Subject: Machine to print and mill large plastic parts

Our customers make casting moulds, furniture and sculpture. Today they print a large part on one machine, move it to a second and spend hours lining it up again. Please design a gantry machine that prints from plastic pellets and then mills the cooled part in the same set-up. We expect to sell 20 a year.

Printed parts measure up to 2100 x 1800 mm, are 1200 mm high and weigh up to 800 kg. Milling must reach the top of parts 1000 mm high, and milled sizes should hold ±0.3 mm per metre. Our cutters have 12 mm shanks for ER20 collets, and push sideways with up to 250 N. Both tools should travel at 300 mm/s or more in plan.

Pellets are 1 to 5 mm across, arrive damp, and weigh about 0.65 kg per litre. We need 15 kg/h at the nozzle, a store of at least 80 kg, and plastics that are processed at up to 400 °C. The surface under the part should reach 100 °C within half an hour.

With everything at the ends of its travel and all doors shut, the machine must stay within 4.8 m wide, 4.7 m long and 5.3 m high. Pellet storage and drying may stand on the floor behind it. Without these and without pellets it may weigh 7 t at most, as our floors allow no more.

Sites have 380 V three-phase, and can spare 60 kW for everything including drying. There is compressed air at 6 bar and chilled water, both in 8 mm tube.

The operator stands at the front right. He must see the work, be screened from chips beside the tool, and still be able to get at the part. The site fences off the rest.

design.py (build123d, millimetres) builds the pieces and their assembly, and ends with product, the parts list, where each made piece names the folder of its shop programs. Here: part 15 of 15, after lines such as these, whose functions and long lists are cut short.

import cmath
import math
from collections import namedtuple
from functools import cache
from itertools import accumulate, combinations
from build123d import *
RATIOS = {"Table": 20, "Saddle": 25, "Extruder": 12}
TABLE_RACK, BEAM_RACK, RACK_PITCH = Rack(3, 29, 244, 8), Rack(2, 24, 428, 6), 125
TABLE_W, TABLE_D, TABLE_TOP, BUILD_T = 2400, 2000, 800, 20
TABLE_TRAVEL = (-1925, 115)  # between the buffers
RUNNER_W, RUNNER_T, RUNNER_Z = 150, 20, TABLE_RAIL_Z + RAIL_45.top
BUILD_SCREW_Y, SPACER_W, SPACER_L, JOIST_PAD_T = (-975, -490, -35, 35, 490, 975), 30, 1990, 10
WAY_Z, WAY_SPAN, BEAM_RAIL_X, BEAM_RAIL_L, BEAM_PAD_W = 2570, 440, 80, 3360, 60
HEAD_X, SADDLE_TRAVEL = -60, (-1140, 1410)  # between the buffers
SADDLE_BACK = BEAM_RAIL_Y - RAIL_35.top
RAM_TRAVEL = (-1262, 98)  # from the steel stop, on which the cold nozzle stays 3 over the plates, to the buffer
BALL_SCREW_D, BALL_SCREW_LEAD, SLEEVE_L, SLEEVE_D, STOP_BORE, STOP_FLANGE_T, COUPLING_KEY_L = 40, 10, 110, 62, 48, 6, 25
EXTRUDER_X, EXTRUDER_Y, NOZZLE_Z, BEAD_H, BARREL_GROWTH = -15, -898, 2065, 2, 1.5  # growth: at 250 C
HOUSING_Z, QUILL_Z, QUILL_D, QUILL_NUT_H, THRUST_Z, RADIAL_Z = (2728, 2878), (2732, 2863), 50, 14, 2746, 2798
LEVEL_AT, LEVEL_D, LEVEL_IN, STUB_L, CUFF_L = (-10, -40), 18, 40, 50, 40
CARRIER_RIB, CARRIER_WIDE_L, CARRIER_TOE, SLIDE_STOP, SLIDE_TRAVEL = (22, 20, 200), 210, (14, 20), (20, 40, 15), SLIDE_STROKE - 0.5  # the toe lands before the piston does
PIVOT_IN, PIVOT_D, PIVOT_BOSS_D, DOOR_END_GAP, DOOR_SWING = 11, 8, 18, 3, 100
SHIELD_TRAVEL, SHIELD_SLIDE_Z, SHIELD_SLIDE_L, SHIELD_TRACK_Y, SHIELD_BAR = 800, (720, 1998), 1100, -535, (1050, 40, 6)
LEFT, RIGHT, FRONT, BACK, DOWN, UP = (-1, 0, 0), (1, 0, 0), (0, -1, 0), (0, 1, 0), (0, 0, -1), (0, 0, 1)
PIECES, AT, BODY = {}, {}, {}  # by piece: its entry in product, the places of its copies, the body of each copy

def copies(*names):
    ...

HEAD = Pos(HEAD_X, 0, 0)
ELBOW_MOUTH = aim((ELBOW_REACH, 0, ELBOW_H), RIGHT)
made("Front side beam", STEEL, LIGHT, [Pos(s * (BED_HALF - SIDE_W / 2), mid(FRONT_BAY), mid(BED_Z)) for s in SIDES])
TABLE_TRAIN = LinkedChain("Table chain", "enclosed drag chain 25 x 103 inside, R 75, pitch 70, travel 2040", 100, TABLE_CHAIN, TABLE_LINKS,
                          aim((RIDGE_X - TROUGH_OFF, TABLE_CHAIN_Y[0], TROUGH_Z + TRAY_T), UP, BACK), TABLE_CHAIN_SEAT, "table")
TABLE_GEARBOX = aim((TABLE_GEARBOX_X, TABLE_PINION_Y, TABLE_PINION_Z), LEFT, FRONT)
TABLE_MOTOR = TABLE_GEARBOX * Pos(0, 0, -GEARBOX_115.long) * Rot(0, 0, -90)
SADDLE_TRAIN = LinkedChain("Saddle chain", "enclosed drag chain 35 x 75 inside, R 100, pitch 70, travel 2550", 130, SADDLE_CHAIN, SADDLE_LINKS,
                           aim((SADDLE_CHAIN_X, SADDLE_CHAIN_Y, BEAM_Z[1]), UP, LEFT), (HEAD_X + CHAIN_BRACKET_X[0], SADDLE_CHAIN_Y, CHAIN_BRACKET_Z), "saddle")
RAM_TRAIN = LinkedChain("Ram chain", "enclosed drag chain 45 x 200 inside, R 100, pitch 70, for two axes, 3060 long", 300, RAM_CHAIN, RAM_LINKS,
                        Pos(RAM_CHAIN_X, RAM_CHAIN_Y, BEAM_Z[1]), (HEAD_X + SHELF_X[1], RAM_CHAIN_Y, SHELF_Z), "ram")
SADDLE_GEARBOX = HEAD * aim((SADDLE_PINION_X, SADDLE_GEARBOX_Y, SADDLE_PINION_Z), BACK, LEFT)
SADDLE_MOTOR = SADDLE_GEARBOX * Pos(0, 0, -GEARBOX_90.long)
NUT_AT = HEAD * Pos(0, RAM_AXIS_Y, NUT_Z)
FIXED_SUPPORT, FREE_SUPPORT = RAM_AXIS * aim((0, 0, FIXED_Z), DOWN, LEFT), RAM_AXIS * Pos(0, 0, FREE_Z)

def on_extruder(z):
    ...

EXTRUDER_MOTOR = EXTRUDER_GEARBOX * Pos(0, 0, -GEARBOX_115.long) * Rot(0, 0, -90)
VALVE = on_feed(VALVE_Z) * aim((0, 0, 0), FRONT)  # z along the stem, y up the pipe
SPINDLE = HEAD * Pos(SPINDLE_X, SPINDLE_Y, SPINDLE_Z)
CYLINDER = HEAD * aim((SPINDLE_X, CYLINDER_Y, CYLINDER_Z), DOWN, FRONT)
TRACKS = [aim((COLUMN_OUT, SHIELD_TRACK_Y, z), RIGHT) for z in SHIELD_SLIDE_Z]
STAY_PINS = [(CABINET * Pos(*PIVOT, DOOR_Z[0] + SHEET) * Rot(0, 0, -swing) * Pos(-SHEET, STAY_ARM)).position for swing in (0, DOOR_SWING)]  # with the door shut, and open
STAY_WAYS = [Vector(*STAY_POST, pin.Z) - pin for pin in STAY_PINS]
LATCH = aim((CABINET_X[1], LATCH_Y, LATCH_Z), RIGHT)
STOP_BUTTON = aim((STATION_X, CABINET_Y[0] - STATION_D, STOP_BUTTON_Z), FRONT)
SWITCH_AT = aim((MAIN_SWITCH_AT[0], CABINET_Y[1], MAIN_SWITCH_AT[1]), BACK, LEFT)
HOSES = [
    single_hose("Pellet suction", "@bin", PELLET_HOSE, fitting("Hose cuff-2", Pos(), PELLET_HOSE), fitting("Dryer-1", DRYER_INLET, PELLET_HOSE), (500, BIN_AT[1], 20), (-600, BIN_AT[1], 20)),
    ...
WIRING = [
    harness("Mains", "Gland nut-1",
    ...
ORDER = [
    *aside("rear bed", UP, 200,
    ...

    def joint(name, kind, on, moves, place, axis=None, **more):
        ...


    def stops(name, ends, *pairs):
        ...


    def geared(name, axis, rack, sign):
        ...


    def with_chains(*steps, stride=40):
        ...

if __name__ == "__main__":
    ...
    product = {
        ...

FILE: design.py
        "joints": [
            joint("x axis", "slide", "frame", "table", Pos(0, 0, RUNNER_Z), BACK, range=TABLE_TRAVEL),
            joint("table pinion", "hinge", "table", "table pinion", TABLE_GEARBOX),
            joint("table motor", "hinge", "table", "table rotor", TABLE_MOTOR),
            joint("y axis", "slide", "frame", "saddle", HEAD * Pos(0, SADDLE_BACK, WAY_Z), RIGHT, range=SADDLE_TRAVEL),
            joint("saddle pinion", "hinge", "saddle", "saddle pinion", SADDLE_GEARBOX),
            joint("saddle motor", "hinge", "saddle", "saddle rotor", SADDLE_MOTOR),
            joint("z axis", "slide", "saddle", "ram", NUT_AT, range=RAM_TRAVEL),
            joint("ram screw", "hinge", "ram", "ram screw", FIXED_SUPPORT, UP),
            joint("extruder", "hinge", "ram", "extruder screw", on_extruder(RADIAL_Z)),
            joint("extruder motor", "hinge", "ram", "extruder rotor", EXTRUDER_MOTOR, UP),
            joint("spindle slide", "slide", "ram", "slide", CYLINDER, UP, range=(-SLIDE_TRAVEL, 0)),
            joint("spindle", "hinge", "slide", "spindle rotor", SPINDLE, DOWN),
            joint("feed valve", "hinge", "ram", "valve ball", VALVE, range=(0, 90), holds_by=["Feed valve ball-1", "Feed valve-1"]),
            joint("shield", "slide", "frame", "shield", TRACKS[0], BACK, range=(0, SHIELD_TRAVEL), holds_by=["Shield runner-1", "Shield track-1"]),
            joint("cabinet door", "hinge", "frame", "door", AT["Door pivot"][0], range=(0, DOOR_SWING), after={"door latch": 90}, holds_by="hand"),
            joint("door stay", "hinge", "door", "stay", AT["Stay pin"][0]),
            joint("door latch", "hinge", "door", "latch", LATCH, range=(0, 90), holds_by=["Latch lever-1", "Latch body-1"]),
            joint("stop button", "slide", "frame", "stop button", STOP_BUTTON, BACK, range=(0, 4), holds_by=["Stop button-1", "Stop button body-1"]),
            joint("main switch", "hinge", "frame", "switch handle", SWITCH_AT, range=(0, 90), holds_by=["Main switch handle-1", "Main switch-1"]),
            *TABLE_TRAIN.hinges(), *SADDLE_TRAIN.hinges(), *RAM_TRAIN.hinges(),  # limp between their links' stops; the lines in them stiffen them
        ],
        "stops": [
            *stops("x axis", TABLE_TRAVEL, ("Table dog-1", "Table buffer-1"), ("Table dog-2", "Table buffer-2")),
            *stops("y axis", SADDLE_TRAVEL, ("Saddle dog-1", "Buffer-1"), ("Saddle dog-1", "Buffer-2")),
            *stops("z axis", RAM_TRAVEL, ("Fixed support-1", "Stop sleeve-1"), ("Buffer sleeve-1", "Ball nut-1")),
            *stops("spindle slide", (-SLIDE_TRAVEL, 0), ("Spindle carrier-1", "Slide stop-1"), ("Air cylinder rod-1", "Air cylinder-1")),
            *stops("feed valve", (0, 90), ("Feed valve ball-1", "Feed valve-1")),
            *stops("shield", (0, SHIELD_TRAVEL), ("Shield runner-1", "Shield track-1")),
            *stops("cabinet door", [DOOR_SWING], ("Door stay-1", "Door pivot-3")),
            *stops("door latch", (0, 90), ("Latch lever-1", "Latch body-1")),
            *stops("stop button", (0, 4), ("Stop button-1", "Stop button body-1")),
            *stops("main switch", (0, 90), ("Main switch handle-1", "Main switch-1")),
        ],
        "loops": [
            TABLE_TRAIN.loop(), SADDLE_TRAIN.loop(), RAM_TRAIN.loop(),
            {"between": ["stay", "frame"], "type": "slot", "at": list(STAY_PINS[0] + STAY_WAYS[0]), "axis": list(UP), "along": list(STAY_WAYS[0].normalized())},
        ],
        "couples": [
            *geared("Table", "x axis", TABLE_RACK, 1),
            *geared("Saddle", "y axis", BEAM_RACK, 1),
            {"follows": "ram screw", "drive": "z axis", "ratio": 360 / BALL_SCREW_LEAD, "between": ["Ball screw-1", "Ball nut-1"], "unit": True},
            {"follows": "extruder motor", "drive": "extruder", "ratio": RATIOS["Extruder"], "between": ["Extruder gearbox hub-1", "Extruder gearbox shaft-1"], "unit": True},
        ],
        "slings": [["Left bellows-1", "frame", "saddle"], ["Right bellows-1", "frame", "saddle"]],  # coated cloth, screwed to the beam's ends and to the saddle
        "drives": [
            {"joint": "x axis", "by": ["Table motor-1", "Table motor shaft-1"], "rated": 2990, "peak": 8900, "speed": 470, "brake": False},  # 7.16 N m x 20 x 0.94 / 45 mm
            {"joint": "y axis", "by": ["Saddle motor-1", "Saddle motor shaft-1"], "rated": 2490, "peak": 7400, "speed": 375, "brake": False},  # 3.18 N m x 25 x 0.94 / 30 mm
            {"joint": "z axis", "by": ["Ram motor-1", "Ram motor shaft-1"], "rated": 8100, "peak": 9700, "speed": 330, "brake": True},  # 14.3 N m on a lead of 10; peak held to the BK30's thrust
            {"joint": "extruder", "by": ["Extruder motor-1", "Extruder motor shaft-1"], "rated": 161, "peak": 480, "speed": 1000, "brake": False},  # 14.3 N m x 12 x 0.94; the screw's root yields at 675
            {"joint": "spindle slide", "by": ["Air cylinder-1", "Air cylinder rod-1"], "rated": 415, "peak": 415, "speed": 150, "brake": False},  # 6 bar on the rod's side
            {"joint": "spindle", "by": ["Spindle-1", "Spindle shaft-1"], "rated": 0.87, "peak": 1.3, "speed": 144000, "brake": False},
        ],
        "tools": [
            {"on": "Build plate-1", "at": [0, -BUILD_SCREW_Y[3], TABLE_TOP], "payload_kg": 1000},  # a print that fills the table
            {"on": "Nozzle-1", "at": list(on_extruder(NOZZLE_Z).position), "payload_kg": 5},  # the pellets in receiver and barrel
            {"on": "Cutter-1", "at": list(AT["Cutter"][0].position), "payload_kg": 0.5},
        ],
        "carries": [{"on": copies("Build plate"), "newtons": 10000}],

        "beside": copies("Dryer", *[name for name in AT if name.startswith("Bin ")]) + ["Hose cuff-2"],  # units that stand on the floor by themselves, joined by hoses and cables
        "harnesses": HOSES + WIRING,
        "order": ORDER,
        "show": with_chains(
            {"move": {"feed valve": 90, "x axis": -700, "z axis": TABLE_TOP + BEAD_H + BARREL_GROWTH - NOZZLE_Z}, "seconds": 1.5},
            {"move": {"y axis": 600, "extruder": 360}, "seconds": 0.8, "steady": True},
            {"move": {"x axis": -1400, "extruder": 720}, "seconds": 0.8, "steady": True},
            {"move": {"y axis": -500, "extruder": 1260}, "seconds": 1, "steady": True},
            {"move": {"z axis": -800}, "seconds": 0.6},
            {"move": {"spindle slide": -SLIDE_TRAVEL, "spindle": 720}, "seconds": 0.6},
            {"move": {"x axis": -700, "y axis": 0, "spindle": 3600}, "seconds": 1, "steady": True},
            {"move": {"spindle slide": 0, "z axis": 0, "x axis": 0, "shield": SHIELD_TRAVEL}, "seconds": 1.2},
        ),
        "spec": {
            "size": [4400, None, 4700],
            "grams": 6000000,
            "volts": 380,
            "watts": 60000,
            "hot": dict.fromkeys(copies("Head heater", "Band heater"), 450) | dict.fromkeys(copies("Inner heater mat", "Outer heater mat"), 120),
            "work": [
                {"drive": "x axis", "by": "motor", "out": "x axis", "travel": 2000, "newtons": 300, "rated": 2990},
                {"drive": "y axis", "by": "motor", "out": "y axis", "travel": 2400, "newtons": 300, "rated": 2490},
                {"drive": "z axis", "by": "motor", "out": "z axis", "travel": 1350, "newtons": 300, "rated": 8100},
            ],
            "flows": [
                {"of": "pellets", "bar": 0.1, "in": list((AT["Receiver inlet"][0] * Pos(0, 0, STUB_L - 2)).position), "out": list(on_extruder(NOZZLE_Z + 2).position),
                 "open": {"feed valve": 90}, "shut": {"feed valve": 0}, "bore": 2},  # pellets pass 22 as far as the screw, and melt the 2.7 of its channel
                *[{"of": "water", "bar": 4, "in": list((a * ELBOW_MOUTH * Pos(0, 0, -2)).position), "out": list((b * ELBOW_MOUTH * Pos(0, 0, -2)).position), "bore": 4}
                  for a, b in zip(AT["Water elbow"][2:], AT["Water elbow"])],  # through the feed housing, to the spindle and back
            ],
            "loads": [{"on": "Cutter-1", "newtons": 300, "way": list(BACK)}, {"in": "Barrel-1", "bar": 200}, {"joint": "extruder", "newton_metres": 269}],  # the torque of a start in stiff melt, within the drive's peak
            "mates": [["Spindle shaft-1", "ER20 chuck"], ["Water union-1", "push-in 8"], ["Feed housing-1", "G1/8 port"], ["Button station-1", "22 hole"],
                      ["Rear rail pad-1", "rail bed 45"], ["Table runner-1", "flange block 45 table"], ["Table drive plate-1", "planetary square 115 mount"],
                      ["Beam rail pad-1", "rail bed 35"], ["Saddle plate-1", "flange block 35 table"], ["Nut bracket-1", "nut housing 40"], ["Ram top plate-1", "servo 130 input"],
                      ["Bearing housing-1", "housing seat 6010"], ["Quill-1", "keyed hub 32"], ["Cylinder bracket-1", "ISO mounting 32"]],
        },
    }
